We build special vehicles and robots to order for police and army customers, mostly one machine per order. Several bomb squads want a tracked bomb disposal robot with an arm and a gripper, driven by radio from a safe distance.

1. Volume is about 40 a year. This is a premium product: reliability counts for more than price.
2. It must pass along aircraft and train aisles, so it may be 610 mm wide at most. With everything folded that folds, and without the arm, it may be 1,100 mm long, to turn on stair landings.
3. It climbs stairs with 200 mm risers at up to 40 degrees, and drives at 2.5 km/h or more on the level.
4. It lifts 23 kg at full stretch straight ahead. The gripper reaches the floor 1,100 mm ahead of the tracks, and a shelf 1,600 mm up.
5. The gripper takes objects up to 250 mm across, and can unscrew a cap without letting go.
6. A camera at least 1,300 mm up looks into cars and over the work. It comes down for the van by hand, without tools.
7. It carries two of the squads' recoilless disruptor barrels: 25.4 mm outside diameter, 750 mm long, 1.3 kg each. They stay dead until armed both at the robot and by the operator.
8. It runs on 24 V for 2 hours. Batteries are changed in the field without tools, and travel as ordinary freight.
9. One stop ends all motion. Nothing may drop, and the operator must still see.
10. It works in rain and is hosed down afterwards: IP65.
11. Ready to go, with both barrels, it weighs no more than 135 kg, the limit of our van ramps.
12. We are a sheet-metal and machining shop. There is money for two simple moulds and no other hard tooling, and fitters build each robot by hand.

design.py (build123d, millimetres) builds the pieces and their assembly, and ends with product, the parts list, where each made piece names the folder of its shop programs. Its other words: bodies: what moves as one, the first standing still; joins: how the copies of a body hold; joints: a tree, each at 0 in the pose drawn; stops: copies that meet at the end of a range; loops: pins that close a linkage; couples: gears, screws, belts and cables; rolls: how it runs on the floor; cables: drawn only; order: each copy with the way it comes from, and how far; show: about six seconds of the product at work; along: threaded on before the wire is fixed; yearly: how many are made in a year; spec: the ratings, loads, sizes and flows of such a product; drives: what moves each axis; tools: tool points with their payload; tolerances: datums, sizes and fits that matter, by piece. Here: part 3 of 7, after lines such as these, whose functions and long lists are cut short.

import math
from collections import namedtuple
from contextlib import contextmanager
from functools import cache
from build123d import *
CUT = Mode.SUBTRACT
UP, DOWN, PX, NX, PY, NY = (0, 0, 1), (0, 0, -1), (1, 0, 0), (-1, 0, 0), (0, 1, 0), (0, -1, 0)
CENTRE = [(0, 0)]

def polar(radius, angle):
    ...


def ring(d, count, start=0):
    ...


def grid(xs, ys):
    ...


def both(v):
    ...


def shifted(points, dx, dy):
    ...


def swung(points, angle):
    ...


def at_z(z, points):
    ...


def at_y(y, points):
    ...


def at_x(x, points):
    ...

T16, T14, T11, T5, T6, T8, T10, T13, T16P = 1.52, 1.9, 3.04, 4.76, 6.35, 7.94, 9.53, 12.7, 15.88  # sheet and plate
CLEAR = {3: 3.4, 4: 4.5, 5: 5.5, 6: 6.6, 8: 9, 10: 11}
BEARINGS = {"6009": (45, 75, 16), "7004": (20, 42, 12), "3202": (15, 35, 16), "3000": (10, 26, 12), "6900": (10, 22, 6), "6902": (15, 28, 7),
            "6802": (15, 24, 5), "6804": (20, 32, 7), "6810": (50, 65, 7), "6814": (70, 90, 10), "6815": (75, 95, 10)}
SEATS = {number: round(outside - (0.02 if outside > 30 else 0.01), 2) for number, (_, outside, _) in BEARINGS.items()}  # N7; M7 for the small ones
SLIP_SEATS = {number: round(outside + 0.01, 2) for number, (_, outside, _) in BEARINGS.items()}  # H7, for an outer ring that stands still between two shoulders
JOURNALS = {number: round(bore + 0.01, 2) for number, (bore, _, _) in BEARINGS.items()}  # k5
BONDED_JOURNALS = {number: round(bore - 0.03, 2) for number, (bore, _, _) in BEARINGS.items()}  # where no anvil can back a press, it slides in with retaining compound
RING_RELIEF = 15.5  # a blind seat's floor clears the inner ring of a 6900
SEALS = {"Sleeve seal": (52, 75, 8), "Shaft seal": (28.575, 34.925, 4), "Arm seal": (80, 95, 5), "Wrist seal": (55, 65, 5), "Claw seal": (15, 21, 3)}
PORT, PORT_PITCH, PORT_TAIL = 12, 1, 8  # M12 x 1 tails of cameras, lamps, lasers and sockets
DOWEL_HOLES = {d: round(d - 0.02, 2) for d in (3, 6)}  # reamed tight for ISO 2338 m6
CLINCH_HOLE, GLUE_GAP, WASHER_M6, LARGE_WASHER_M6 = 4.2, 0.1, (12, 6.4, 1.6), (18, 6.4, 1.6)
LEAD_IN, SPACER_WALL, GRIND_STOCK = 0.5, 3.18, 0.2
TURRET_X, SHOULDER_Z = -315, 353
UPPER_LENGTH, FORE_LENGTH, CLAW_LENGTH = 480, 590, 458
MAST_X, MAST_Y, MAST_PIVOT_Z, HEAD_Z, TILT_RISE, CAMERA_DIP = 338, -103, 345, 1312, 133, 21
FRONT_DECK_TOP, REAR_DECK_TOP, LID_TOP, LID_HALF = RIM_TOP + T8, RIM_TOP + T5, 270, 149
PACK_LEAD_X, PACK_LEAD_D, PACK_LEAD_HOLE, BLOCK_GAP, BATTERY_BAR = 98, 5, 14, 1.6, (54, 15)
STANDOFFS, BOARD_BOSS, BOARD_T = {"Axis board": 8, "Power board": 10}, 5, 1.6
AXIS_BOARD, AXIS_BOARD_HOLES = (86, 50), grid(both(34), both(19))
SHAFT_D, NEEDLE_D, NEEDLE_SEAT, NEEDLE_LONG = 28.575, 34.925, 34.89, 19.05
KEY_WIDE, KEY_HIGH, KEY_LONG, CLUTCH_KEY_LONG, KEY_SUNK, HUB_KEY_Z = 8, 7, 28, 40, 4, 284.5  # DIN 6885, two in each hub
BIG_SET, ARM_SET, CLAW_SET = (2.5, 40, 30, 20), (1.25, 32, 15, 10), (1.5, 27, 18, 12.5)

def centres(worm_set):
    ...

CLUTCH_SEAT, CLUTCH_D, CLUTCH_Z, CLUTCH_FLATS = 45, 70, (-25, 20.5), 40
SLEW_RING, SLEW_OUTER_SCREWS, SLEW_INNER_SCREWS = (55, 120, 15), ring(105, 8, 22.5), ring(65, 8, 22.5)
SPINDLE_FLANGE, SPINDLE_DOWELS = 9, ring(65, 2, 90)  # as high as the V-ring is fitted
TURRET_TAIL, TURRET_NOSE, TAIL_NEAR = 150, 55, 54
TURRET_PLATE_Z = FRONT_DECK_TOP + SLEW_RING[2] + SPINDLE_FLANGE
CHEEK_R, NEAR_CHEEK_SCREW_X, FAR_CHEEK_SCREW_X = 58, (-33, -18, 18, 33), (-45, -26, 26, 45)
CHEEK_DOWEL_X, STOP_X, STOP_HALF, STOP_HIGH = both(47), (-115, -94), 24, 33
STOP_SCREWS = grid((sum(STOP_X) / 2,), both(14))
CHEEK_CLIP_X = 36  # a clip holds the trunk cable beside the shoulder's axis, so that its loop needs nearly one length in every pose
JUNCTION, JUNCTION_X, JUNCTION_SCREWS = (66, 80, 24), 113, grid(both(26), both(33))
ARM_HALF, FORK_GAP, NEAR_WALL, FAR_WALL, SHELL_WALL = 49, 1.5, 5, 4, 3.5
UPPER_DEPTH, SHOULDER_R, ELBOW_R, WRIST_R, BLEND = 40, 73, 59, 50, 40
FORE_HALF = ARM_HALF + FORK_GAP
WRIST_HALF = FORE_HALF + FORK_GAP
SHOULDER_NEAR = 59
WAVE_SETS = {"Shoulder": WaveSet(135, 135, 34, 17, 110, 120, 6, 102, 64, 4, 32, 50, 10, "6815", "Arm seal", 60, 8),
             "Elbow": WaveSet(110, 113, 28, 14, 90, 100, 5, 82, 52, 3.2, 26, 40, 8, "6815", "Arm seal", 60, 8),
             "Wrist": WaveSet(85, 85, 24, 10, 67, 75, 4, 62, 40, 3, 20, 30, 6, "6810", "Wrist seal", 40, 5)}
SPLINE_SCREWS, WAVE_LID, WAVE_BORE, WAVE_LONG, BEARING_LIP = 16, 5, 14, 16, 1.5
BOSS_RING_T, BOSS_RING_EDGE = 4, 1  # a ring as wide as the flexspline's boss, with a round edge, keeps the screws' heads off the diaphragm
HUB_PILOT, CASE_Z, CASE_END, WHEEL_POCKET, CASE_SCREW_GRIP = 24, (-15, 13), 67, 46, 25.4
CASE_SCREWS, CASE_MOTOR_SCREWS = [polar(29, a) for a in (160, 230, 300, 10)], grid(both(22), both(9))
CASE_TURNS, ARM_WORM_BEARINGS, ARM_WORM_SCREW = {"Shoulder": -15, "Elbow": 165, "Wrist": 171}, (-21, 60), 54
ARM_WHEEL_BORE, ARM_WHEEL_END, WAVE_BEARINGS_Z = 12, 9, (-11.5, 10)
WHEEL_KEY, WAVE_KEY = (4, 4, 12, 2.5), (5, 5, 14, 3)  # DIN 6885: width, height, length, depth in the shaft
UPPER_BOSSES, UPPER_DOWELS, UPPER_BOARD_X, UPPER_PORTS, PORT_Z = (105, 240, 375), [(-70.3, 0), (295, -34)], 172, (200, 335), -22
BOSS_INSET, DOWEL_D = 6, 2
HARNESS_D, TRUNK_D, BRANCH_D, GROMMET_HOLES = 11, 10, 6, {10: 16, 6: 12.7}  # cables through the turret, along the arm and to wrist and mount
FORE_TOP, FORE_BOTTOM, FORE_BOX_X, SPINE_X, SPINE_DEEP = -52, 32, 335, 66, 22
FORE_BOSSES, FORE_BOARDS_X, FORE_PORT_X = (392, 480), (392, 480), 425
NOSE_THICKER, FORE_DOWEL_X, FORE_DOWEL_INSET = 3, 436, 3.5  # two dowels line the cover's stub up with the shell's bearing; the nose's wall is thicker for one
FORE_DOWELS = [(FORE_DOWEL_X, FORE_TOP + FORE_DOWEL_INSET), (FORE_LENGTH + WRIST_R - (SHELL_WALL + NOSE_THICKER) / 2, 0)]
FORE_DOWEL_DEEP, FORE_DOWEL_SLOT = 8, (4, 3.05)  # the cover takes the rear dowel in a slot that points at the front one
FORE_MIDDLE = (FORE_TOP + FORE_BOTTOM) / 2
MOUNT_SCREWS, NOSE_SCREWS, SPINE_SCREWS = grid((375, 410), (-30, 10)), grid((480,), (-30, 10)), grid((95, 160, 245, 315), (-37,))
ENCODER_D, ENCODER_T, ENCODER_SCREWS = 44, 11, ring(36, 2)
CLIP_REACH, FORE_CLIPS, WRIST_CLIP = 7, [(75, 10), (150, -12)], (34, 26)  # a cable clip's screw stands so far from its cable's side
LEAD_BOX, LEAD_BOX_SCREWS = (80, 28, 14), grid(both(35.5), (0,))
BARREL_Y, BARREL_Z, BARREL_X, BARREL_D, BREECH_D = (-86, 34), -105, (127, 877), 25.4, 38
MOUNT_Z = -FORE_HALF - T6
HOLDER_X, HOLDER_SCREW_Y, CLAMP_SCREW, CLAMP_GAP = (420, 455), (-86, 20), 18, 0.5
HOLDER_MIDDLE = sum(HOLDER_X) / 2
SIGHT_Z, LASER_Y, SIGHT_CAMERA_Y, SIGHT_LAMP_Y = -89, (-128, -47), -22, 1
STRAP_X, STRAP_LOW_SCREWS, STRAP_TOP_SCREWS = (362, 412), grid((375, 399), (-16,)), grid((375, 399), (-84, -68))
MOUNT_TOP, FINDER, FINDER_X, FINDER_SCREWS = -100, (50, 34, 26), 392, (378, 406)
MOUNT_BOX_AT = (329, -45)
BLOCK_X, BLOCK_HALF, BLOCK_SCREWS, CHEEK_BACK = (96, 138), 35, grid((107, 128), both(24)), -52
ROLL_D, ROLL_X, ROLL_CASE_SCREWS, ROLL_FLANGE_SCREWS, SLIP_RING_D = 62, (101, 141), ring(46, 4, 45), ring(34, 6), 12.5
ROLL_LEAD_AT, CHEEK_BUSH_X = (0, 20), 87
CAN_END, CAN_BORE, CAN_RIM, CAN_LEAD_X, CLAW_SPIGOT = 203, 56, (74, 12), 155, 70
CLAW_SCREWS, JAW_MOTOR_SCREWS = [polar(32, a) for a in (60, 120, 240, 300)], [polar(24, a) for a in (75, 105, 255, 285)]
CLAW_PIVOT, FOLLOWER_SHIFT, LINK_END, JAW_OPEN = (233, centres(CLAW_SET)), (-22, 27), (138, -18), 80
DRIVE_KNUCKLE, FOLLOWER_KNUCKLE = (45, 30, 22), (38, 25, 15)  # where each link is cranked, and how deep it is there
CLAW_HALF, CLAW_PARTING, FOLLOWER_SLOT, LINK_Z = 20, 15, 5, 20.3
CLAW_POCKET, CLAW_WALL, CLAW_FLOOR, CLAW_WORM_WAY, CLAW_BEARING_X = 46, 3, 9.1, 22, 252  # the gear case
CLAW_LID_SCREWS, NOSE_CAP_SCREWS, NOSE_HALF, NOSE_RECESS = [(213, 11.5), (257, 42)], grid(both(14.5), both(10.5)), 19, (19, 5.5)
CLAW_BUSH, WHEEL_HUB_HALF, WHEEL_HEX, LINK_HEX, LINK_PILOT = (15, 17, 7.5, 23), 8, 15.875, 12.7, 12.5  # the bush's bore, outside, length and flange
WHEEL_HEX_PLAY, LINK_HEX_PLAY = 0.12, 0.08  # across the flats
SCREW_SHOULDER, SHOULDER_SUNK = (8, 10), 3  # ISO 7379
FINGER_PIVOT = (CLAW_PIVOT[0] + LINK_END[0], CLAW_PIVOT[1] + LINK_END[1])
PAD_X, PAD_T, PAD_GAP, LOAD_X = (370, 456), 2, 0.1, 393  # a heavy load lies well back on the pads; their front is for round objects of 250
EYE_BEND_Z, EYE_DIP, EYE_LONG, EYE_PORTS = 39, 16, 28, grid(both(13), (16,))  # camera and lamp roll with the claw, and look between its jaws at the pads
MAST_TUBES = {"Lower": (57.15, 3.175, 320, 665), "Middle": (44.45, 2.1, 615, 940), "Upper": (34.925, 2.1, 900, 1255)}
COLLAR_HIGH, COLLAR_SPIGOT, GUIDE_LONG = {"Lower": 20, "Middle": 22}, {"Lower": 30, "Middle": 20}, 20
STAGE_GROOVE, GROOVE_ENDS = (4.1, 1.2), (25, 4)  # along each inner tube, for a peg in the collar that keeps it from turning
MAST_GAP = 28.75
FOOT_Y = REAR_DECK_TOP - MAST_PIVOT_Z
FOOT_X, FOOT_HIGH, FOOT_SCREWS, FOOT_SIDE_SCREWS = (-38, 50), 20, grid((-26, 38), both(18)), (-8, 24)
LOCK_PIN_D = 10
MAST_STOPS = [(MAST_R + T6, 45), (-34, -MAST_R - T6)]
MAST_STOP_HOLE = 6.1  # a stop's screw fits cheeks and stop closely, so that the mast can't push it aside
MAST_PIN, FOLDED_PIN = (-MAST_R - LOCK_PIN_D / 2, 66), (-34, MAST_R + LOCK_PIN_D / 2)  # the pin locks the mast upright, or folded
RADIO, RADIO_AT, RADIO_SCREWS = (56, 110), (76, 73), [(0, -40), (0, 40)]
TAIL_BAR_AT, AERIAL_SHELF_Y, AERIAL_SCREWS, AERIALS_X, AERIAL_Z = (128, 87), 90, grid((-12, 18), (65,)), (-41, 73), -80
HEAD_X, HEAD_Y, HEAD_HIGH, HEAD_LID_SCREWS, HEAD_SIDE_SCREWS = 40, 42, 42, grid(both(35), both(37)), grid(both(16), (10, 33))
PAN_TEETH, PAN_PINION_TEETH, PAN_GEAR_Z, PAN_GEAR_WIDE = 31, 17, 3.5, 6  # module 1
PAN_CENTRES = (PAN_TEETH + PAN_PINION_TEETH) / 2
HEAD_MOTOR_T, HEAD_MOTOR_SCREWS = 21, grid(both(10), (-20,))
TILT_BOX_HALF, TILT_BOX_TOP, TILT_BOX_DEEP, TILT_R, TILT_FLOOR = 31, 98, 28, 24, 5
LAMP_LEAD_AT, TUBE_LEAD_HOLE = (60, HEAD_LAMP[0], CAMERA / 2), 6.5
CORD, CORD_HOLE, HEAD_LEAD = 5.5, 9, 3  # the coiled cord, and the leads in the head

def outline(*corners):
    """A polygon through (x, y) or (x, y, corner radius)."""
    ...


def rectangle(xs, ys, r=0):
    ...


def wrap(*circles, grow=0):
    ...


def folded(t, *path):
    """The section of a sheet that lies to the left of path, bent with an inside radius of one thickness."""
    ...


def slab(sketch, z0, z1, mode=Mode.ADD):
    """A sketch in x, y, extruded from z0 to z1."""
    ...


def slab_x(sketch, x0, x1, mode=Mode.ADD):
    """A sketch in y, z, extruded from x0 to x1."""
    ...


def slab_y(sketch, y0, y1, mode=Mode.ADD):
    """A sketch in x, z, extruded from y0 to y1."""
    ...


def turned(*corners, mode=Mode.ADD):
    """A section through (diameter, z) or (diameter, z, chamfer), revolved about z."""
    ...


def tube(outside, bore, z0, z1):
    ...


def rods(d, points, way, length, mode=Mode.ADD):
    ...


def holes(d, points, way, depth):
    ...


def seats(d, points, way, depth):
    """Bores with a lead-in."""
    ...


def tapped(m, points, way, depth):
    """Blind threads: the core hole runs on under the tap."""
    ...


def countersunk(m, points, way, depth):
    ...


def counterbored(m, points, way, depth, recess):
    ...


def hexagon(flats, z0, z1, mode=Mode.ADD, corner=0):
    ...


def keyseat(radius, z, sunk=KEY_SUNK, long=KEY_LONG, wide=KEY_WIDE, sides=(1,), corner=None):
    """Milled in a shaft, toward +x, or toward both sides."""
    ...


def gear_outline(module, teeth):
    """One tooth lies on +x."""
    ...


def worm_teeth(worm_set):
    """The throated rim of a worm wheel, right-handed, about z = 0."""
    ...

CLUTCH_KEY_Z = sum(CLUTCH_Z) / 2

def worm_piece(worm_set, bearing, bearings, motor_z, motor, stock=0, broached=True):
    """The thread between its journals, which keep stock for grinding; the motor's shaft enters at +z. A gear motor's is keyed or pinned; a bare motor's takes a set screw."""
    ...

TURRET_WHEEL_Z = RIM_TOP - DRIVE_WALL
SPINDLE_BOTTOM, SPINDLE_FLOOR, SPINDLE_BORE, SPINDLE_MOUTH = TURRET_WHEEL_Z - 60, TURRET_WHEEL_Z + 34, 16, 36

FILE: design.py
@cache
def make_turret_spindle():
    top, under, seat = TURRET_PLATE_Z, TURRET_PLATE_Z - SPINDLE_FLANGE, TURRET_WHEEL_Z + CLUTCH_Z[1]
    with BuildPart() as part:
        turned((SPINDLE_BORE, SPINDLE_BOTTOM, 1), (SHAFT_D, SPINDLE_BOTTOM, 1), (SHAFT_D, seat), (44, seat, 0.5), (44, FRONT_DECK_TOP), (SLEW_RING[0] - 0.03, FRONT_DECK_TOP, 0.8),
               (SLEW_RING[0] - 0.03, under), (76, under), (76, top), (43.95, top), (43.95, top + 3, 0.5), (SPINDLE_MOUTH, top + 3, 1), (SPINDLE_MOUTH, SPINDLE_FLOOR), (SPINDLE_BORE, SPINDLE_FLOOR, 1))
        holes(CLEAR[5], at_z(top, SLEW_INNER_SCREWS), DOWN, SPINDLE_FLANGE)
        holes(DOWEL_HOLES[6], at_z(top, SPINDLE_DOWELS), DOWN, SPINDLE_FLANGE)
        keyseat(SHAFT_D / 2, TURRET_WHEEL_Z + CLUTCH_KEY_Z, long=CLUTCH_KEY_LONG, sides=both(1))
    return part.part


NEAR_CHEEK_Z, TURRET_TOP = SHOULDER_NEAR + FORK_GAP, TURRET_PLATE_Z + T16P
GROOVE_FLOOR, DRAIN_D, DRAIN_X = TURRET_TOP - HARNESS_D - 0.5, 7, 72  # the harness's groove drains onto the deck, outside the slew ring
HARNESS_BEND = [(0, 0, 220), (-6, 0, 240), (-3, 0, 260), (14, 0, 271.5)]  # from the spindle's floor into the groove
NEAR_CHEEK_SCREWS, FAR_CHEEK_SCREWS, CHEEK_DOWELS = (grid(xs, (TURRET_PLATE_Z + T16P / 2 - SHOULDER_Z,)) for xs in (NEAR_CHEEK_SCREW_X, FAR_CHEEK_SCREW_X, CHEEK_DOWEL_X))


@cache
def make_turret_plate():
    with BuildPart() as part:
        slab(outline((-TURRET_NOSE, -NEAR_CHEEK_Z), (TURRET_NOSE, -NEAR_CHEEK_Z), (TURRET_NOSE + 15, -TAIL_NEAR, 12), (TURRET_TAIL, -TAIL_NEAR, 12), (TURRET_TAIL, FORE_HALF, 12),
                     (-TURRET_NOSE, FORE_HALF)), TURRET_PLATE_Z, TURRET_TOP)
        seats(44, at_z(TURRET_PLATE_Z, CENTRE), UP, 3.5)
        holes(SPINDLE_MOUTH, at_z(TURRET_TOP, CENTRE), DOWN, T16P)
        slab(rectangle((0, JUNCTION_X), both(6.6), 6.5), GROOVE_FLOOR, TURRET_TOP, CUT)  # the harness's way
        holes(DRAIN_D, [(DRAIN_X, 0, TURRET_PLATE_Z)], UP, T16P)
        counterbored(5, at_z(TURRET_TOP, SLEW_INNER_SCREWS), DOWN, T16P, 5.5)
        holes(6.03, at_z(TURRET_PLATE_Z, SPINDLE_DOWELS), UP, 9)
        tapped(4, at_z(TURRET_TOP, shifted(JUNCTION_SCREWS, JUNCTION_X, 0)), DOWN, 10)
        tapped(8, at_y(-NEAR_CHEEK_Z, shifted(NEAR_CHEEK_SCREWS, 0, SHOULDER_Z)), PY, 15)
        tapped(8, at_y(FORE_HALF, shifted(FAR_CHEEK_SCREWS, 0, SHOULDER_Z)), NY, 16)
        holes(DOWEL_HOLES[6], at_y(-NEAR_CHEEK_Z, shifted(CHEEK_DOWELS, 0, SHOULDER_Z)), PY, 13)
    return part.part


@cache
def make_harness_potting():
    """Fills the spindle's mouth up to the groove's floor, so that no water stands on the harness's seal."""
    way = Spline(*HARNESS_BEND, tangents=(UP, PX))
    with BuildPart() as part:
        rods(SPINDLE_MOUTH - GLUE_GAP, at_z(SPINDLE_FLOOR, CENTRE), UP, GROOVE_FLOOR - SPINDLE_FLOOR)
        holes(SPINDLE_BORE + 4, at_z(SPINDLE_FLOOR, CENTRE), UP, HARNESS_BEND[0][2] - SPINDLE_FLOOR)
        with BuildSketch(Plane(HARNESS_BEND[0])):
            Circle(HARNESS_D / 2)
        sweep(path=way, mode=CUT)
    return part.part


@cache
def make_turret_stop():
    """The turret plate's tail meets it just beyond the controller's range."""
    with BuildPart() as part:
        slab(rectangle(STOP_X, both(STOP_HALF), 2), 0, STOP_HIGH)
        holes(CLEAR[6], at_z(0, STOP_SCREWS), UP, STOP_HIGH)
    return part.part


def cheek_outline():
    y = TURRET_PLATE_Z - SHOULDER_Z + 0.5
    return wrap((0, 0, CHEEK_R), (3 - TURRET_NOSE, y, 3), (TURRET_NOSE - 3, y, 3))


def hub_face(joint, x, z, thick):
    """The holes by which a near plate is screwed to a joint's output hub."""
    screws, m = ring(WAVE_SETS[joint].hub_circle, 8), WAVE_SETS[joint].hub_m
    holes(HUB_PILOT + 0.2, [(x, 0, z)], UP, thick)
    countersunk(m, at_z(z + thick, shifted(screws, x, 0)), DOWN, thick)

def pivot_face(x, z, thick):
    """The seat of a far plate's bearing, and the encoder's threads."""
    holes(SEATS["6902"], [(x, 0, z)], DOWN, thick)
    holes(3, at_z(z, shifted(ENCODER_SCREWS, x, 0)), DOWN, thick)


@cache
def make_near_cheek():
    with BuildPart() as part:
        slab(cheek_outline(), NEAR_CHEEK_Z, NEAR_CHEEK_Z + T13)
        hub_face("Shoulder", 0, NEAR_CHEEK_Z, T13)
        holes(CLEAR[8], at_z(NEAR_CHEEK_Z, NEAR_CHEEK_SCREWS), UP, T13)
        holes(6.03, at_z(NEAR_CHEEK_Z, CHEEK_DOWELS), UP, T13)
    return part.part


@cache
def make_far_cheek():
    with BuildPart() as part:
        slab(cheek_outline(), -FORE_HALF - T6, -FORE_HALF)
        pivot_face(0, -FORE_HALF, T6)
        holes(CLEAR[8], at_z(-FORE_HALF, FAR_CHEEK_SCREWS), DOWN, T6)
        holes(4, [(CHEEK_CLIP_X + TRUNK_D / 2 + CLIP_REACH, 0, -FORE_HALF)], DOWN, T6)
    return part.part


# ================================================================ shoulder, elbow and wrist drives
@cache
def make_arm_worm(stock=0):
    return worm_piece(ARM_SET, "6900", ARM_WORM_BEARINGS, CASE_END, "Shoulder motor", stock)


@cache
def make_arm_wheel():
    wide, high, _, sunk = WHEEL_KEY
    with BuildPart() as part:
        worm_teeth(ARM_SET)
        rods(22, at_z(ARM_SET[3] / 2, CENTRE), UP, ARM_WHEEL_END - ARM_SET[3] / 2)
        holes(ARM_WHEEL_BORE, at_z(-ARM_SET[3], CENTRE), UP, 30)
        slab(rectangle((0, ARM_WHEEL_BORE / 2 + high - sunk + 0.3), both(wide / 2)), -ARM_SET[3], ARM_WHEEL_END, CUT)
    return part.part


WAVE_Z = CASE_Z[1] + WAVE_LID
WAVE_CLIP_Z = WAVE_Z + WAVE_LONG
WAVE_KEYS = [(ARM_WHEEL_BORE / 2, (ARM_WHEEL_END - ARM_SET[3] / 2) / 2, WHEEL_KEY), (WAVE_BORE / 2, WAVE_Z + WAVE_LONG / 2, WAVE_KEY)]


@cache
def make_wave_shaft():
    """It carries the worm wheel and the wave generator, each on a key."""
    (z0, z1), back, front, seat, clip = WAVE_BEARINGS_Z, JOURNALS["6900"], JOURNALS["6902"], ARM_WHEEL_BORE + 0.02, WAVE_CLIP_Z
    shoulder = z0 + BEARINGS["6900"][2]
    with BuildPart() as part:
        turned((0, z0), (back, z0, 0.5), (back, shoulder), (seat, shoulder, 0.3), (seat, ARM_WHEEL_END), (18, ARM_WHEEL_END), (18, z1), (front, z1), (front, WAVE_Z, 0.2), (WAVE_BORE, WAVE_Z),
               (WAVE_BORE, clip), (13.4, clip), (13.4, clip + 1.1), (WAVE_BORE, clip + 1.1), (WAVE_BORE, clip + 3, 0.5), (0, clip + 3))  # DIN 471 groove
        for radius, z, (wide, _, long, sunk) in WAVE_KEYS:
            keyseat(radius, z, sunk, long, wide)
    return part.part


@cache
def make_worm_case():
    """Closed by its lid and its motor, and packed with grease."""
    a, (z0, z1), (far, _) = centres(ARM_SET), CASE_Z, ARM_WORM_BEARINGS
    with BuildPart() as part:
        slab(wrap((0, 0, 34), (43, -6, -8), (CASE_END - 2, a - 24, 2), (CASE_END - 2, a + 24, 2), (CASE_END - 8, a + 22.5, 2), (44, a + 22, -8), (far + 1, a + 9, 4)), z0, z1)
        seats(WHEEL_POCKET, at_z(z1, CENTRE), DOWN, z1 - WAVE_BEARINGS_Z[0] - BEARINGS["6900"][2] + 0.5)
        holes(SLIP_SEATS["6900"], at_z(0, CENTRE), DOWN, -WAVE_BEARINGS_Z[0])
        holes(RING_RELIEF, at_z(WAVE_BEARINGS_Z[0], CENTRE), DOWN, 0.8)
        seats(SLIP_SEATS["6900"], [(CASE_END, a, 0)], NX, CASE_END - far)
        holes(RING_RELIEF, [(far, a, 0)], NX, 0.8)
        holes(5, [(ARM_WORM_SCREW, a, z0)], UP, -z0)  # for the worm's set screw and the grease
        counterbored(4, at_z(z0, CASE_SCREWS), UP, z1 - z0, z1 - z0 - CASE_SCREW_GRIP)
        tapped(3, at_x(CASE_END, shifted(CASE_MOTOR_SCREWS, a, 0)), NX, 7)
    return part.part


def wave_lid(joint):
    """In the worm case's frame. It centres the case and the shaft's bearing on the circular spline."""
    w, z0, z1, seat = WAVE_SETS[joint], WAVE_BEARINGS_Z[1], CASE_Z[1], SEATS["6902"]
    floor, pilot, spigot = z0 + BEARINGS["6902"][2], WHEEL_POCKET - 0.03, w.cup + 2.07
    with BuildPart() as part:
        turned((seat, z0, 0.5), (pilot, z0, 0.5), (pilot, z1), (w.lid, z1, 0.4), (w.lid, WAVE_Z, 0.4), (spigot, WAVE_Z), (spigot, WAVE_Z + 1), (24, WAVE_Z + 1), (24, floor), (seat, floor))
        countersunk(w.m, at_z(z1, ring(w.circle, SPLINE_SCREWS)), UP, WAVE_LID)
        holes(4, at_z(z1, CASE_SCREWS), UP, WAVE_LID + 1)
    return part.part


@cache
def make_shoulder_lid():
    return wave_lid("Shoulder")


@cache
def make_elbow_lid():
    return wave_lid("Elbow")


@cache
def make_wrist_lid():
    return wave_lid("Wrist")


def boss_depth(joint):
    """How far the flexspline's boss lies inside the link's near face: behind the seal, and nearly all of the bearing."""
    w = WAVE_SETS[joint]
    return SEALS[w.seal][2] + BEARINGS[w.bearing][2] - 0.5


def output_hub(joint):
    """From the flexspline's boss at z = 0 to the fork's near plate."""
    w, long, pilot = WAVE_SETS[joint], boss_depth(joint) + FORK_GAP, HUB_PILOT - 0.05
    journal, land, shoulder, spigot = JOURNALS[w.bearing], SEALS[w.seal][0], BEARINGS[w.bearing][2] - 0.5, w.boss_bore - 0.03
    with BuildPart() as part:
        turned((0, -2.5), (spigot, -2.5, 0.5), (spigot, 0), (journal, 0, 0.5), (journal, shoulder), (land, shoulder, 0.5), (land, long, 0.5), (pilot, long), (pilot, long + 6, 0.5), (0, long + 6))
        holes(w.hub_m, at_z(long, ring(w.hub_circle, 8)), DOWN, long)
        holes(w.boss_m, at_z(0, ring(w.boss_circle, 8, 22.5)), UP, long)
    return part.part


@cache
def make_shoulder_hub():
    return output_hub("Shoulder")


@cache
def make_arm_hub():
    return output_hub("Elbow")


@cache
def make_wrist_hub():
    return output_hub("Wrist")


def boss_ring(joint):
    """Its face at z = 0 lies on the flexspline's boss, inside the cup."""
    w = WAVE_SETS[joint]
    with BuildPart() as part:
        tube(w.boss, w.boss_bore, -BOSS_RING_T, 0)
        fillet(part.edges().group_by(Axis.Z)[-1].sort_by(SortBy.RADIUS)[-1], BOSS_RING_EDGE)
        holes(CLEAR[w.boss_m], at_z(0, ring(w.boss_circle, 8, 22.5)), DOWN, BOSS_RING_T)
    return part.part


@cache
def make_shoulder_boss_ring():
    return boss_ring("Shoulder")


@cache
def make_elbow_boss_ring():
    return boss_ring("Elbow")


@cache
def make_wrist_boss_ring():
    return boss_ring("Wrist")


STUB_TAIL, STUB_D, STUB_END = 7, 12, 7.3
STUB_SHOULDER = FORK_GAP + T6 - BEARINGS["6902"][2]


@cache
def make_pivot_stub():
    d = BONDED_JOURNALS["6902"]
    with BuildPart() as part:
        turned((0, -STUB_TAIL), (STUB_D + 0.03, -STUB_TAIL, 0.5), (STUB_D + 0.03, 0), (18.5, 0), (18.5, STUB_SHOULDER), (d, STUB_SHOULDER), (d, STUB_END, 0.5), (0, STUB_END))
        holes(6.1, at_z(STUB_END, CENTRE), DOWN, 3)  # for the encoder's magnet
    return part.part


# ================================================================ links
def boss_run(x, y, inward, inset=BOSS_INSET):
    """A boss on a wall at y, with the cutter's radius on both sides, in the order that wrap() meets them."""
    corner = 7
    reach = round(math.sqrt((inset + corner) ** 2 - (SHELL_WALL + corner - inset) ** 2) + 0.2, 1)
    run = [(x - reach, y + inward * (SHELL_WALL + corner), corner), (x, y + inward * inset, -inset), (x + reach, y + inward * (SHELL_WALL + corner), corner)]
    return run[::inward]


def upper_bosses():
    """Along the back, and back along the front."""
    return ([c for x in sorted((*UPPER_BOSSES, UPPER_DOWELS[1][0])) for c in boss_run(x, -UPPER_DEPTH, 1)],
            [c for x in UPPER_BOSSES[::-1] for c in boss_run(x, UPPER_DEPTH, -1)])


def upper_outline(inside=False):
    y, wall = UPPER_DEPTH + BLEND, SHELL_WALL * inside
    x0, x1 = math.sqrt((SHOULDER_R + BLEND) ** 2 - y * y) + 0.5, UPPER_LENGTH - math.sqrt((ELBOW_R + BLEND) ** 2 - y * y) - 0.5
    shoulder, elbow = (WAVE_SETS[j].d / 2 + 0.1 for j in ("Shoulder", "Elbow")) if inside else (SHOULDER_R, ELBOW_R)
    back, front = upper_bosses() if inside else ((), ())
    return wrap((0, 0, shoulder), (x0, -y, -BLEND - wall), *back, (x1, -y, -BLEND - wall), (UPPER_LENGTH, 0, elbow), (x1, y, -BLEND - wall), *front, (x0, y, -BLEND - wall))


def upper_well():
    """The shell's deep part, between the rings that carry the circular splines."""
    corner, (back, front) = 7, upper_bosses()
    y = UPPER_DEPTH - SHELL_WALL - corner
    x0, x1 = math.sqrt((SHOULDER_R + corner) ** 2 - y * y) + 0.2, UPPER_LENGTH - math.sqrt((ELBOW_R + corner) ** 2 - y * y) - 0.2
    return wrap((x0, -y, corner), *back, (x1, -y, corner), (UPPER_LENGTH, 0, -ELBOW_R), (x1, y, corner), *front, (x0, y, corner), (0, 0, -SHOULDER_R))


UPPER_SCREWS = grid(UPPER_BOSSES, both(UPPER_DEPTH - BOSS_INSET))
FORE_SCREWS = grid(FORE_BOSSES, (FORE_TOP + BOSS_INSET, FORE_BOTTOM - BOSS_INSET))
SHELL_SCREW_GRIP = 42


def spline_z(joint, z):
    """The face that a circular spline is screwed to, in a link whose near face is at z."""
    return z - boss_depth(joint) - WAVE_SETS[joint].front


def unit_wall(joint, x, z):
    """The seats of seal, bearing and circular spline, in a link whose near face is at z."""
    w, face = WAVE_SETS[joint], spline_z(joint, z)
    deep = SEALS[w.seal][2] + BEARINGS[w.bearing][2]
    holes(w.d + 0.2, [(x, 0, 0)], UP, face)
    seats(w.pilot, [(x, 0, face)], UP, z - deep - BEARING_LIP - face)
    holes(BEARINGS[w.bearing][1] - 5, [(x, 0, z)], DOWN, z)
    seats(SEATS[w.bearing], [(x, 0, z)], DOWN, deep)
    tapped(w.m, at_z(face, shifted(swung(ring(w.circle, SPLINE_SCREWS), CASE_TURNS[joint]), x, 0)), UP, 3 * w.m)


def board_bosses(x, y, floor):
    points = shifted(AXIS_BOARD_HOLES, x, y)
    rods(7, at_z(floor, points), DOWN, BOARD_BOSS)
    tapped(3, at_z(floor - BOARD_BOSS, points), UP, 6)


def stub_boss(x, z):
    rods(22, [(x, 0, z)], UP, STUB_TAIL)
    seats(STUB_D, [(x, 0, z)], UP, STUB_TAIL)


@cache
def make_upper_arm_shell():
    floor = ARM_HALF - NEAR_WALL
    with BuildPart() as part:
        slab(upper_outline(), 0, ARM_HALF)
        rods(2 * SHOULDER_R, at_z(ARM_HALF, CENTRE), UP, SHOULDER_NEAR - ARM_HALF)
        slab(upper_outline(inside=True), 0, spline_z("Elbow", ARM_HALF), CUT)
        slab(upper_well(), 0, floor, CUT)
        unit_wall("Shoulder", 0, SHOULDER_NEAR)
        unit_wall("Elbow", UPPER_LENGTH, ARM_HALF)
        board_bosses(UPPER_BOARD_X, 0, floor)
        tapped(4, at_z(0, UPPER_SCREWS), UP, 10)
        holes(DOWEL_D, at_z(0, UPPER_DOWELS), UP, 7)  # H7; the cover keeps the dowels in
    return part.part


@cache
def make_upper_arm_cover():
    with BuildPart() as part:
        slab(upper_outline(), -ARM_HALF, 0)
        slab(upper_outline(inside=True), FAR_WALL - ARM_HALF, 0, CUT)
        holes(WAVE_SETS["Elbow"].lid + 0.4, [(UPPER_LENGTH, 0, 0)], DOWN, WAVE_SETS["Elbow"].thick + WAVE_LID + 1 - spline_z("Elbow", ARM_HALF))
        stub_boss(0, -ARM_HALF)
        stub_boss(UPPER_LENGTH, -ARM_HALF)
        counterbored(4, at_z(-ARM_HALF, UPPER_SCREWS), UP, ARM_HALF, ARM_HALF - SHELL_SCREW_GRIP)
        holes(DOWEL_D + 0.1, at_z(0, UPPER_DOWELS), DOWN, 7)
        holes(GROMMET_HOLES[TRUNK_D], at_y(-UPPER_DEPTH, grid(UPPER_PORTS, (PORT_Z,))), PY, SHELL_WALL)
    return part.part


def fore_outline(inside=False, well=False):
    """The well is the shell's deep part, behind the ring that carries the circular spline."""
    wall, corner = SHELL_WALL * inside, 20
    top = [c for x in sorted((*FORE_BOSSES, FORE_DOWEL_X)) for c in boss_run(x, FORE_TOP, 1, BOSS_INSET if x in FORE_BOSSES else FORE_DOWEL_INSET)] * inside
    bottom = [c for x in FORE_BOSSES[::-1] for c in boss_run(x, FORE_BOTTOM, -1)] * inside
    end, x = (FORE_LENGTH, 0, WRIST_R - wall), WRIST_R - wall - corner - NOSE_THICKER
    flat = [*((FORE_LENGTH + x, y, corner) for y in both(math.sqrt((x + NOSE_THICKER) ** 2 - x * x) + 0.1)), end] * inside
    nose = [(FORE_LENGTH - 70, FORE_TOP + 30, 30 - wall), end, *flat, (FORE_LENGTH - 55, FORE_BOTTOM + BLEND, -BLEND - wall)]
    if well:
        nose = [(FORE_LENGTH - 42, -40, 7), (FORE_LENGTH, 0, -WRIST_R), (FORE_LENGTH - 54, FORE_BOTTOM - wall - 7, 7)]
    return wrap((FORE_BOX_X + 10.5, FORE_TOP + 10.5, 10.5 - wall), *top, *nose, *bottom, (FORE_BOX_X + 20, FORE_BOTTOM - 20, 20 - wall))


@cache
def make_forearm_shell():
    floor = FORE_HALF - NEAR_WALL
    with BuildPart() as part:
        slab(fore_outline(), 0, FORE_HALF)
        slab(fore_outline(inside=True), 0, spline_z("Wrist", FORE_HALF), CUT)
        slab(fore_outline(inside=True, well=True), 0, floor, CUT)
        unit_wall("Wrist", FORE_LENGTH, FORE_HALF)
        for x in FORE_BOARDS_X:
            board_bosses(x, FORE_MIDDLE, floor)
        tapped(4, at_z(0, FORE_SCREWS), UP, 10)
        holes(DOWEL_HOLES[3], at_z(0, FORE_DOWELS), UP, FORE_DOWEL_DEEP)
        holes(5, at_z(FORE_HALF, MOUNT_SCREWS + NOSE_SCREWS), DOWN, NEAR_WALL)
    return part.part


FORE_REAR_PORTS = {TRUNK_D: (FORE_BOX_X, -29, PORT_Z), BRANCH_D: (FORE_BOX_X, -6, PORT_Z)}


@cache
def make_forearm_cover():
    rear, front = FORE_DOWELS
    with BuildPart() as part:
        slab(fore_outline(), -FORE_HALF, 0)
        slab(fore_outline(inside=True), NEAR_WALL - FORE_HALF, 0, CUT)
        stub_boss(FORE_LENGTH, -FORE_HALF)
        counterbored(4, at_z(-FORE_HALF, FORE_SCREWS), UP, FORE_HALF, FORE_HALF - SHELL_SCREW_GRIP)
        holes(3.01, at_z(0, [front]), DOWN, FORE_DOWEL_DEEP)  # H7
        with BuildSketch(), Locations(rear):
            SlotOverall(*FORE_DOWEL_SLOT, rotation=math.degrees(math.atan2(front[1] - rear[1], front[0] - rear[0])))
        extrude(amount=-FORE_DOWEL_DEEP, mode=CUT)
        holes(5, at_z(-FORE_HALF, MOUNT_SCREWS + NOSE_SCREWS), UP, NEAR_WALL)
        for d, port in FORE_REAR_PORTS.items():
            holes(GROMMET_HOLES[d], [port], PX, SHELL_WALL)
        holes(GROMMET_HOLES[BRANCH_D], [(FORE_PORT_X, FORE_BOTTOM, PORT_Z)], NY, SHELL_WALL)
    return part.part


def fore_plate_outline():
    return wrap((0, 0, -FORE_TOP), (489, FORE_TOP + 5, 5), (508, -12, 16), (508, 10, 16), (500, FORE_BOTTOM - 5, 5), (365, FORE_BOTTOM - 60, 60), (228, 162, -170))


@cache
def make_near_forearm_plate():
    with BuildPart() as part:
        slab(fore_plate_outline(), FORE_HALF, FORE_HALF + T6)
        hub_face("Elbow", 0, FORE_HALF, T6)
        countersunk(5, at_z(FORE_HALF + T6, MOUNT_SCREWS + NOSE_SCREWS + SPINE_SCREWS), DOWN, T6)
        holes(4, at_z(FORE_HALF, STRAP_LOW_SCREWS), UP, T6)
    return part.part


@cache
def make_far_forearm_plate():
    with BuildPart() as part:
        slab(fore_plate_outline(), MOUNT_Z, -FORE_HALF)
        pivot_face(0, -FORE_HALF, T6)
        countersunk(5, at_z(MOUNT_Z, NOSE_SCREWS + SPINE_SCREWS), UP, T6)
        holes(CLEAR[5], at_z(MOUNT_Z, MOUNT_SCREWS), UP, T6)
        holes(4, at_z(MOUNT_Z, shifted(FORE_CLIPS, 0, -TRUNK_D / 2 - CLIP_REACH)), UP, T6)
    return part.part


@cache
def make_forearm_spine():
    low = FORE_TOP + SPINE_DEEP
    with BuildPart() as part:
        slab_x(folded(T11, (low, FORE_HALF), (FORE_TOP, FORE_HALF), (FORE_TOP, -FORE_HALF), (low, -FORE_HALF)), SPINE_X, FORE_BOX_X - 0.5)
        holes(CLEAR[5], at_z(FORE_HALF, SPINE_SCREWS), DOWN, 2 * FORE_HALF)
    return part.part


# ================================================================ twin mount
HOLDER_Z = MOUNT_Z - T10
HOLDER_SCREWS = grid((HOLDER_MIDDLE,), HOLDER_SCREW_Y)
SIGHTS = [(y, SIGHT_Z) for y in (*LASER_Y, SIGHT_CAMERA_Y, SIGHT_LAMP_Y)]


@cache
def make_mount_plate():
    with BuildPart() as part:
        slab(outline((HOLDER_X[1], MOUNT_TOP, 4), (HOLDER_X[1], FORE_BOTTOM, 4), (362, FORE_BOTTOM, 15), (288, -30, 10), (288, -56, 10), (342, MOUNT_TOP, 25)), HOLDER_Z, MOUNT_Z)
        holes(CLEAR[5], at_z(MOUNT_Z, MOUNT_SCREWS), DOWN, T10)
        countersunk(6, at_z(MOUNT_Z, HOLDER_SCREWS), DOWN, T10)
        holes(4, at_z(MOUNT_Z, STRAP_TOP_SCREWS), DOWN, T10)
        holes(3, at_z(MOUNT_Z, shifted(LEAD_BOX_SCREWS, *MOUNT_BOX_AT)), DOWN, T10)
        tapped(4, at_y(MOUNT_TOP, grid(FINDER_SCREWS, (MOUNT_Z - T10 / 2,))), PY, 9)
    return part.part


@cache
def make_mount_strap():
    over = FORE_TOP - T11
    with BuildPart() as part:
        slab_x(folded(T11, (over - 36, MOUNT_Z), (over, MOUNT_Z), (over, -MOUNT_Z), (0, -MOUNT_Z)), *STRAP_X)
        holes(CLEAR[4], at_z(MOUNT_Z, STRAP_TOP_SCREWS), UP, T11)
        holes(CLEAR[4], at_z(-MOUNT_Z, STRAP_LOW_SCREWS), UP, T11)
    return part.part


@cache
def make_barrel_holder():
    split, relief, y0, y1 = BARREL_Z + CLAMP_GAP, HOLDER_Z - 11, LASER_Y[0] - 12, BARREL_Y[1] + 25
    with BuildPart() as part:
        slab_x(outline((y0, split + 4, 6), (BARREL_Y[0] - 25, split), (y1, split), (y1, relief - 8, 6), (FORE_BOTTOM, HOLDER_Z), (10, HOLDER_Z), (2, relief, 8), (-66, relief, 8),
                       (-74, HOLDER_Z), (MOUNT_TOP, HOLDER_Z), (y0, relief, 6)), *HOLDER_X)
        holes(BARREL_D, at_x(HOLDER_X[0], grid(BARREL_Y, (BARREL_Z,))), PX, HOLDER_X[1] - HOLDER_X[0])
        holes(PORT, at_x(HOLDER_X[1], SIGHTS), NX, 12)
        holes(PORT - PORT_PITCH, at_x(HOLDER_X[1], SIGHTS), NX, HOLDER_X[1] - HOLDER_X[0])
        tapped(6, at_z(HOLDER_Z, HOLDER_SCREWS), DOWN, 13)
        tapped(5, at_z(split, [(HOLDER_MIDDLE, y + d) for y in BARREL_Y for d in both(CLAMP_SCREW)]), UP, 10)
    return part.part


@cache
def make_barrel_clamp():
    """About the barrel's axis, x."""
    long = HOLDER_X[1] - HOLDER_X[0]
    with BuildPart() as part:
        slab_x(outline((-25, -CLAMP_GAP), (-25, -12), (-11, -12, 4.2), (-8, -18, 3), (8, -18, 3), (11, -12, 4.2), (25, -12), (25, -CLAMP_GAP)), *both(long / 2))
        holes(BARREL_D, at_x(-long / 2, CENTRE), PX, long)
        holes(CLEAR[5], at_z(0, grid((0,), both(CLAMP_SCREW))), DOWN, 12)
    return part.part


# ================================================================ wrist and claw
def wrist_cheek_outline():
    y = BLOCK_HALF + 1
    return outline((CHEEK_BACK, -y, 14), (BLOCK_X[1], -y, 4), (BLOCK_X[1], y, 4), (CHEEK_BACK, y, 14))


@cache
def make_near_wrist_cheek():
    with BuildPart() as part:
        slab(wrist_cheek_outline(), WRIST_HALF, WRIST_HALF + T6)
        hub_face("Wrist", 0, WRIST_HALF, T6)
        countersunk(5, at_z(WRIST_HALF + T6, BLOCK_SCREWS), DOWN, T6)
    return part.part


@cache
def make_far_wrist_cheek():
    with BuildPart() as part:
        slab(wrist_cheek_outline(), -WRIST_HALF - T6, -WRIST_HALF)
        pivot_face(0, -WRIST_HALF, T6)
        countersunk(5, at_z(-WRIST_HALF - T6, BLOCK_SCREWS), UP, T6)
        holes(PACK_LEAD_HOLE, [(CHEEK_BUSH_X, 0, -WRIST_HALF)], DOWN, T6)  # the leads pass inside the cheek's outline, where the forearm can't reach them
        holes(4, at_z(-WRIST_HALF, shifted([WRIST_CLIP], 0, -BRANCH_D / 2 - CLIP_REACH)), DOWN, T6)
    return part.part


@cache
def make_wrist_block():
    (x0, x1), y = BLOCK_X, BLOCK_HALF
    with BuildPart() as part:
        slab_x(rectangle(both(y), both(WRIST_HALF)), x0 + 5, x1)
        slab_x(rectangle(both(y - 6), both(WRIST_HALF)), x0, x0 + 5)  # stepped to clear the forearm
        seats(ROLL_D + 0.1, at_x(x1, CENTRE), NX, x1 - ROLL_X[0])
        holes(11, at_x(x0, CENTRE + [ROLL_LEAD_AT]), PX, 5)  # for the leads of slip ring and actuator, under their box
        tapped(3, at_x(x0, [(y, x) for x, y in LEAD_BOX_SCREWS]), PX, 7)
        countersunk(4, at_x(x0, ROLL_CASE_SCREWS), PX, 5)
        tapped(5, at_z(WRIST_HALF, BLOCK_SCREWS), DOWN, 12)
        tapped(5, at_z(-WRIST_HALF, BLOCK_SCREWS), UP, 12)
    return part.part


FOLLOWER_PIVOT = (CLAW_PIVOT[0] + FOLLOWER_SHIFT[0], CLAW_PIVOT[1] + FOLLOWER_SHIFT[1])
CLAW_BACK, CLAW_FACE, CLAW_NOSE = CAN_END + 2, CAN_END + 5, CLAW_BEARING_X + BEARINGS["3000"][2]
CLAW_WORM_END, EAR_R = CLAW_PIVOT[0] - CLAW_NOSE, 6
EYE_SCREWS = [(y, z) for y, z in CLAW_SCREWS if z > 0]
EYE_FACE = Pos(CLAW_FACE, 0, EYE_BEND_Z) * Rot(0, EYE_DIP, 0) * Plane.YZ.offset(T11).location


def mirrored(points):
    return [(p[0], side * p[1], *p[2:]) for side in (-1, 1) for p in points[::-side]]


@cache
def make_eye_bracket():
    rise, lean = polar(EYE_LONG, EYE_DIP)
    with BuildPart() as part:
        slab_y(folded(T11, (CLAW_FACE + lean, EYE_BEND_Z + rise), (CLAW_FACE, EYE_BEND_Z), (CLAW_FACE, CLAW_HALF + 2)), *both(25))
        slab_x(rectangle(both(10.5), (0, 27.5), 3), CLAW_FACE, CLAW_FACE + T11, CUT)  # for the motor's screws
        holes(CLEAR[4], at_x(CLAW_FACE, EYE_SCREWS), PX, T11)
        with Locations(EYE_FACE), Locations(*EYE_PORTS):
            Cylinder(PORT / 2, 2 * T11, mode=CUT)
    return part.part


@cache
def make_claw_can():
    (rim, rim_long), z0, floor, lip = CAN_RIM, ROLL_X[1], ROLL_X[1] + 5, CLAW_BACK - 0.2
    with BuildPart() as part:
        turned((HUB_PILOT, z0, 0.5), (ROLL_D, z0, 1), (ROLL_D, CAN_END - rim_long - 4), (rim, CAN_END - rim_long), (rim, lip), (CLAW_SPIGOT, lip, 0.3), (CLAW_SPIGOT, CAN_END),
               (CAN_BORE, CAN_END, 0.3), (CAN_BORE, floor), (HUB_PILOT, floor))
        countersunk(3, at_z(floor, ROLL_FLANGE_SCREWS), DOWN, 5)
        tapped(4, at_z(CAN_END, [(z, y) for y, z in CLAW_SCREWS]), DOWN, 10)
        holes(TUBE_LEAD_HOLE, [(0, 0, CAN_LEAD_X)], NX, ROLL_D / 2)
    return part.part


def claw_outline(*back):
    """Round both wheels, from the nose to the circles at the back."""
    return wrap(*mirrored([(CLAW_NOSE - 7, CLAW_LID_SCREWS[1][1], 7), (*CLAW_PIVOT, CLAW_POCKET / 2 + CLAW_WALL), *back])[::-1])


def claw_seats(side):
    """For the bushes and seals of both shafts, in the wall toward +z or -z."""
    inward, (_, seal, seal_long) = (0, 0, -side), SEALS["Claw seal"]
    holes(CLAW_BUSH[1], at_z(side * CLAW_HALF, mirrored([CLAW_PIVOT])), inward, CLAW_HALF)
    holes(seal, at_z(side * CLAW_HALF, mirrored([CLAW_PIVOT])), inward, seal_long + 0.2)


@cache
def make_claw_body():
    """A gear case, packed with grease, and closed by its lid, its nose cap and the can."""
    r, blend = CAN_RIM[0] / 2, 4.2
    with BuildPart() as part:
        slab(claw_outline((CLAW_BACK + 2, r + 1.5, 2)), -CLAW_HALF, CLAW_PARTING)
        slab(claw_outline((*FOLLOWER_PIVOT, EAR_R)), -CLAW_HALF, -FOLLOWER_SLOT)
        rods(CLAW_SPIGOT - 0.06, at_x(CAN_END, CENTRE), PX, CLAW_BACK - CAN_END)
        for side, z in ((1, CLAW_PARTING), (-1, CLAW_HALF)):
            y = math.sqrt((r + blend) ** 2 - (z + blend) ** 2) + 0.1
            flange = ((y + 1, z - 1, 1), (y, z + blend, -blend), (0, 0, r), (-y, z + blend, -blend), (-y - 1, z - 1, 1))
            slab_x(wrap(*[(side * u, side * v, radius) for u, v, radius in flange]), CLAW_BACK, CLAW_FACE)
        holes(CLAW_POCKET, at_z(CLAW_PARTING, mirrored([CLAW_PIVOT])), DOWN, CLAW_PARTING + CLAW_FLOOR)
        claw_seats(-1)
        holes(CLAW_WORM_WAY, at_x(CAN_END, CENTRE), PX, CLAW_NOSE - CAN_END)
        seats(SLIP_SEATS["3000"], at_x(CLAW_NOSE, CENTRE), NX, CLAW_NOSE - CLAW_BEARING_X)
        tapped(4, at_x(CLAW_NOSE, NOSE_CAP_SCREWS), NX, 9)
        tapped(3, at_z(CLAW_PARTING, mirrored(CLAW_LID_SCREWS)), DOWN, 6)
        holes(CLEAR[4], at_x(CAN_END, CLAW_SCREWS), PX, CLAW_FACE - CAN_END)
        holes(CLEAR[3], at_x(CAN_END, JAW_MOTOR_SCREWS), PX, CLAW_FACE - CAN_END)
        holes(DOWEL_HOLES[6], at_z(0, mirrored([FOLLOWER_PIVOT])), DOWN, CLAW_HALF)
    return part.part


@cache
def make_claw_lid():
    """Its spigots close the wheels' pockets, and line the shafts' bushes up."""
    with BuildPart() as part:
        slab(claw_outline((*FOLLOWER_PIVOT, EAR_R), (CLAW_FACE - 4, FOLLOWER_PIVOT[1] - 11, -4.2)), CLAW_PARTING, CLAW_HALF)
        rods(CLAW_POCKET - 0.05, at_z(CLAW_PARTING, mirrored([CLAW_PIVOT])), DOWN, CLAW_PARTING - CLAW_FLOOR)
        rods(2 * EAR_R, at_z(CLAW_PARTING, mirrored([FOLLOWER_PIVOT])), DOWN, CLAW_PARTING - FOLLOWER_SLOT)
        claw_seats(1)
        holes(6.03, at_z(0, mirrored([FOLLOWER_PIVOT])), UP, CLAW_HALF)
        countersunk(3, at_z(CLAW_HALF, mirrored(CLAW_LID_SCREWS)), DOWN, CLAW_HALF - CLAW_PARTING)
    return part.part


@cache
def make_nose_cap():
    """It closes the case and clamps the outer ring of the worm's bearing, which so takes the thrust of both wheels either way."""
    with BuildPart() as part:
        slab(rectangle(both(NOSE_HALF), both(CLAW_PARTING), 3), 0, T8)
        holes(NOSE_RECESS[0], at_z(0, CENTRE), UP, NOSE_RECESS[1])
        holes(CLEAR[4], at_z(0, NOSE_CAP_SCREWS), UP, T8)
    return part.part


@cache
def make_claw_worm(stock=0):
    return worm_piece(CLAW_SET, "3000", (CLAW_WORM_END, 0), CLAW_PIVOT[0] - CAN_END, "Jaw motor", stock)


@cache
def make_claw_wheel():
    with BuildPart() as part:
        worm_teeth(CLAW_SET)
        rods(CLAW_BUSH[3], at_z(-WHEEL_HUB_HALF, CENTRE), UP, 2 * WHEEL_HUB_HALF)
        hexagon(WHEEL_HEX + WHEEL_HEX_PLAY, *both(WHEEL_HUB_HALF), CUT, 30)
    return part.part


CLAW_SHAFT_END, CLAW_JOURNAL = LINK_Z + T6 - 0.3, CLAW_BUSH[0] - 0.01


@cache
def make_claw_shaft():
    """From hexagon bar. It carries the wheel in the case and a link on each end."""
    with BuildPart() as part:
        rods(CLAW_JOURNAL, at_z(-LINK_Z, CENTRE), UP, 2 * LINK_Z)
        hexagon(WHEEL_HEX, *both(WHEEL_HUB_HALF))
        hexagon(LINK_HEX, *both(CLAW_SHAFT_END))
        tapped(6, at_z(CLAW_SHAFT_END, CENTRE), DOWN, 12)
        tapped(6, at_z(-CLAW_SHAFT_END, CENTRE), UP, 12)
    return part.part


def cranked(root_r, end_r, knuckle):
    x, y, deep = knuckle
    return wrap((0, 0, root_r), (x + 2, y - deep / 2 - 30, -30), (*LINK_END, end_r), (x, y + deep / 2 - 30, 30))


@cache
def make_drive_link(broached=True):
    """With the drive's peak of 325 N on the finger's tip it bears 115 MPa, and the follower 160; both yield at 500."""
    with BuildPart() as part:
        slab(cranked(15, 9, DRIVE_KNUCKLE), 0, T6)
        holes(SCREW_SHOULDER[0] + 0.03, at_z(0, [LINK_END]), UP, T6)
        holes(LINK_PILOT, at_z(0, CENTRE), UP, T6)
        if broached:
            hexagon(LINK_HEX + LINK_HEX_PLAY, 0, T6, CUT)
    return part.part

@cache
def make_follower_link():
    with BuildPart() as part:
        slab(cranked(6.5, 6.5, FOLLOWER_KNUCKLE), *both(T10 / 2))
        holes(6.03, at_z(-T10, [(0, 0), LINK_END]), UP, 2 * T10)
    return part.part


@cache
def make_finger():
    """About its pivot."""
    face, tip = PAD_GAP + PAD_T - FINGER_PIVOT[1], CLAW_LENGTH - FINGER_PIVOT[0]
    with BuildPart() as part:
        slab(wrap((-2, face + 7, 7), (tip - 0.5, face + 0.5, 0.5), (tip - 2, face + 6, 2), (*FOLLOWER_SHIFT, 7)), *both(CLAW_HALF))
        slab_y(outline(*mirrored([(-40, CLAW_HALF), (12, CLAW_HALF), (tip, 9), (tip + 1, 5)])), -20, 40, Mode.INTERSECT)
        slab_y(rectangle((-40, -12), both(FOLLOWER_SLOT), 4.2), -20, 40, CUT)
        for side in both(1):
            holes(SCREW_SHOULDER[0], at_z(side * CLAW_HALF, CENTRE), (0, 0, -side), SHOULDER_SUNK)
            tapped(6, at_z(side * (CLAW_HALF - SHOULDER_SUNK), CENTRE), (0, 0, -side), 13)
        holes(DOWEL_HOLES[6], at_z(CLAW_HALF, [FOLLOWER_SHIFT]), DOWN, 2 * CLAW_HALF)
    return part.part


@cache
def make_finger_pad():
    with BuildPart() as part:
        slab(outline(*mirrored([(PAD_X[0], 18, 2), (PAD_X[1], 8, 2)])), 0, PAD_T)
    return part.part


# ================================================================ mast; its foot is drawn about the pivot
@cache
def make_mast_foot():
    with BuildPart() as part:
        slab_y(rectangle(FOOT_X, both(MAST_GAP), 2), FOOT_Y, FOOT_Y + FOOT_HIGH)
        holes(6, at_y(FOOT_Y, FOOT_SCREWS), PY, FOOT_HIGH)
        for side, way in ((1, DOWN), (-1, UP)):
            tapped(6, at_z(side * MAST_GAP, grid(FOOT_SIDE_SCREWS, (FOOT_Y + FOOT_HIGH / 2,))), way, 12)
    return part.part


@cache
def make_mast_cheek():
    with BuildPart() as part:
        slab(outline((-45, FOOT_Y), (55, FOOT_Y), (60, -50, 20), (146, 23, 10), (146, 105, 10), (100, 135, 8), (45, 135, 8), (25, 95, 12), (-45, 95, 10)), 0, T6)
        slab(outline((110, 9, 4), (136, 31, 4), (136, 67, 4), (110, 67, 4)), 0, T6, CUT)
        holes(8.1, at_z(0, CENTRE), UP, T6)
        holes(LOCK_PIN_D + 0.1, at_z(0, [MAST_PIN, FOLDED_PIN]), UP, T6)
        holes(MAST_STOP_HOLE, at_z(0, MAST_STOPS), UP, T6)
        holes(CLEAR[6], at_z(0, grid(FOOT_SIDE_SCREWS, (FOOT_Y + FOOT_HIGH / 2,))), UP, T6)
        holes(CLEAR[5], at_z(0, shifted(RADIO_SCREWS, *RADIO_AT) + [TAIL_BAR_AT]), UP, T6)
        holes(5, at_z(0, AERIAL_SCREWS), UP, T6)
    return part.part


@cache
def make_mast_stop():
    with BuildPart() as part:
        tube(T13, T13 - 2 * SPACER_WALL, *both(MAST_GAP))
    return part.part


@cache
def make_tail_bar():
    with BuildPart() as part:
        slab_x(rectangle(both(12), both(MAST_GAP), 2), *both(T16P / 2))
        holes(PORT, at_x(T16P / 2, CENTRE), NX, T16P)
        tapped(5, at_z(MAST_GAP, CENTRE), DOWN, 9)
        tapped(5, at_z(-MAST_GAP, CENTRE), UP, 9)
    return part.part


PIN_WAY = LOCK_PIN_D + 6


@cache
def make_aerial_shelf():
    z = -MAST_GAP - T6
    with BuildPart() as part:
        slab_x(folded(T11, (AERIAL_SHELF_Y + T11, AERIAL_Z - 16), (AERIAL_SHELF_Y + T11, z), (AERIAL_SHELF_Y - 40, z)), AERIALS_X[0] - 15, AERIALS_X[1] + 15)
        holes(CLEAR[5], at_z(z, AERIAL_SCREWS), DOWN, T11)
        holes(PIN_WAY, at_z(z, [MAST_PIN]), DOWN, T11)
        holes(10.5, at_y(AERIAL_SHELF_Y, grid(AERIALS_X, (AERIAL_Z,))), PY, T11)
    return part.part


def mast_tube(stage):
    d, wall, foot, top = MAST_TUBES[stage]
    with BuildPart() as part:
        tube(d, d - 2 * wall, 0, top - foot)
        if stage == "Lower":
            holes(8.1, [(0, -d, MAST_PIVOT_Z - foot)], PY, 2 * d)
        else:
            holes(4, at_z(GUIDE_LONG / 2, CENTRE), PX, d)  # for the guide's screw
            wide, deep = STAGE_GROOVE
            slab_y(rectangle(both(wide / 2), (GROOVE_ENDS[0], top - foot - GROOVE_ENDS[1]), wide / 2), d / 2 - deep, d, CUT)
    return part.part


@cache
def make_lower_mast_tube():
    return mast_tube("Lower")


@cache
def make_middle_mast_tube():
    return mast_tube("Middle")


@cache
def make_upper_mast_tube():
    return mast_tube("Upper")


def mast_collar(stage, inner):
    d, wall = MAST_TUBES[stage][:2]
    bore, spigot, high = MAST_TUBES[inner][0] + 0.3, d - 2 * wall - 0.2, COLLAR_HIGH[stage]
    with BuildPart() as part:
        turned((bore, -COLLAR_SPIGOT[stage], 0.5), (spigot, -COLLAR_SPIGOT[stage], 0.5), (spigot, 0), (round(d + 4), 0), (round(d + 4), high, 1.5), (bore, high, 0.5))
        holes(6, [(0, 0, high / 2)], PY, d)
        holes(4, [(0, 0, high / 2)], NX, d)
    return part.part


@cache
def make_lower_collar():
    return mast_collar("Lower", "Middle")


@cache
def make_middle_collar():
    return mast_collar("Middle", "Upper")


def mast_guide(stage, outer):
    bore, outside = MAST_TUBES[stage][0] - 0.08, MAST_TUBES[outer][0] - 2 * MAST_TUBES[outer][1] - 0.3
    with BuildPart() as part:
        turned((bore, 0, 0.5), (outside, 0, 0.5), (outside, GUIDE_LONG, 0.3), (bore, GUIDE_LONG, 0.3))
        holes(4, at_z(GUIDE_LONG / 2, CENTRE), PX, outside)
    return part.part


@cache
def make_middle_guide():
    return mast_guide("Middle", "Lower")


@cache
def make_upper_guide():
    return mast_guide("Upper", "Middle")


# ================================================================ camera head; z = 0 is its underside
POST_Z, POST_D, PAN_BEARING_Z, POST_TOP, POST_PORT_Z = MAST_TUBES["Upper"][3] - HEAD_Z, 64, -16, 16, -36
HEAD_FLOOR, PAN_SCREW_Z = 3, 12.5


@cache
def make_pan_post():
    spigot, d = MAST_TUBES["Upper"][0] - 2 * MAST_TUBES["Upper"][1] - 0.2, JOURNALS["6804"]
    with BuildPart() as part:
        turned((22, POST_Z - 25), (spigot, POST_Z - 25, 0.5), (spigot, POST_Z), (44, POST_Z), (44, POST_Z + 8), (POST_D, POST_Z + 12), (POST_D, PAN_BEARING_Z - 5, 2), (23.5, PAN_BEARING_Z - 5),
               (23.5, PAN_BEARING_Z), (d, PAN_BEARING_Z), (d, POST_TOP, 0.5), (SLIP_RING_D + GLUE_GAP, POST_TOP, 0.3), (SLIP_RING_D + GLUE_GAP, -25), (22, -25))
        holes(CORD_HOLE, [(0, 0, POST_PORT_Z)], NX, POST_D)  # for the cord
    return part.part


def spur_gear(teeth, hub, bore):
    with BuildPart() as part:
        slab(gear_outline(1, teeth), PAN_GEAR_Z, PAN_GEAR_Z + PAN_GEAR_WIDE)
        rods(hub, at_z(PAN_GEAR_Z + PAN_GEAR_WIDE, CENTRE), UP, 6)
        holes(bore + 0.03, at_z(0, CENTRE), UP, 20)
        holes(3, [(0, 0, PAN_SCREW_Z)], PX, hub)
    return part.part


@cache
def make_pan_gear():
    return spur_gear(PAN_TEETH, 28, BEARINGS["6804"][0])


@cache
def make_pan_pinion():
    return spur_gear(PAN_PINION_TEETH, 14, 6)


@cache
def make_head_base():
    with BuildPart() as part:
        slab(rectangle(both(HEAD_X), both(HEAD_Y), 5), 0, HEAD_HIGH)
        rods(42, at_z(0, CENTRE), DOWN, 2 - PAN_BEARING_Z)
        slab(rectangle(both(HEAD_X - 3), both(HEAD_Y - 3), 15), HEAD_FLOOR, HEAD_HIGH, CUT)
        seats(SEATS["6804"], at_z(PAN_BEARING_Z - 2, CENTRE), UP, 2 + 2 * BEARINGS["6804"][2])
        holes(27, at_z(HEAD_FLOOR, CENTRE), DOWN, 6)
        tapped(3, at_z(HEAD_HIGH, HEAD_LID_SCREWS), DOWN, 7)
        holes(3, at_y(-HEAD_Y, HEAD_SIDE_SCREWS), PY, 2 * HEAD_Y)
        holes(8, [(0, -HEAD_Y, PAN_SCREW_Z)], PY, 2 * HEAD_Y)  # for the leads
    return part.part


PAN_MOTOR_SCREWS = shifted(HEAD_MOTOR_SCREWS, 0, PAN_CENTRES)


@cache
def make_head_lid():
    with BuildPart() as part:
        slab(rectangle(both(HEAD_X), both(HEAD_Y), 5), HEAD_HIGH, HEAD_HIGH + T11)
        countersunk(3, at_z(HEAD_HIGH + T11, HEAD_LID_SCREWS + PAN_MOTOR_SCREWS), DOWN, T11)
    return part.part


def yoke_outline():
    side = [(TILT_BOX_HALF, 0, 3), (TILT_BOX_HALF, TILT_BOX_TOP, 5), (TILT_R, TILT_BOX_TOP + 8, 8), (TILT_R, TILT_RISE + TILT_R, TILT_R)]
    return outline(*side, *[(-x, y, r) for x, y, r in side[::-1]])
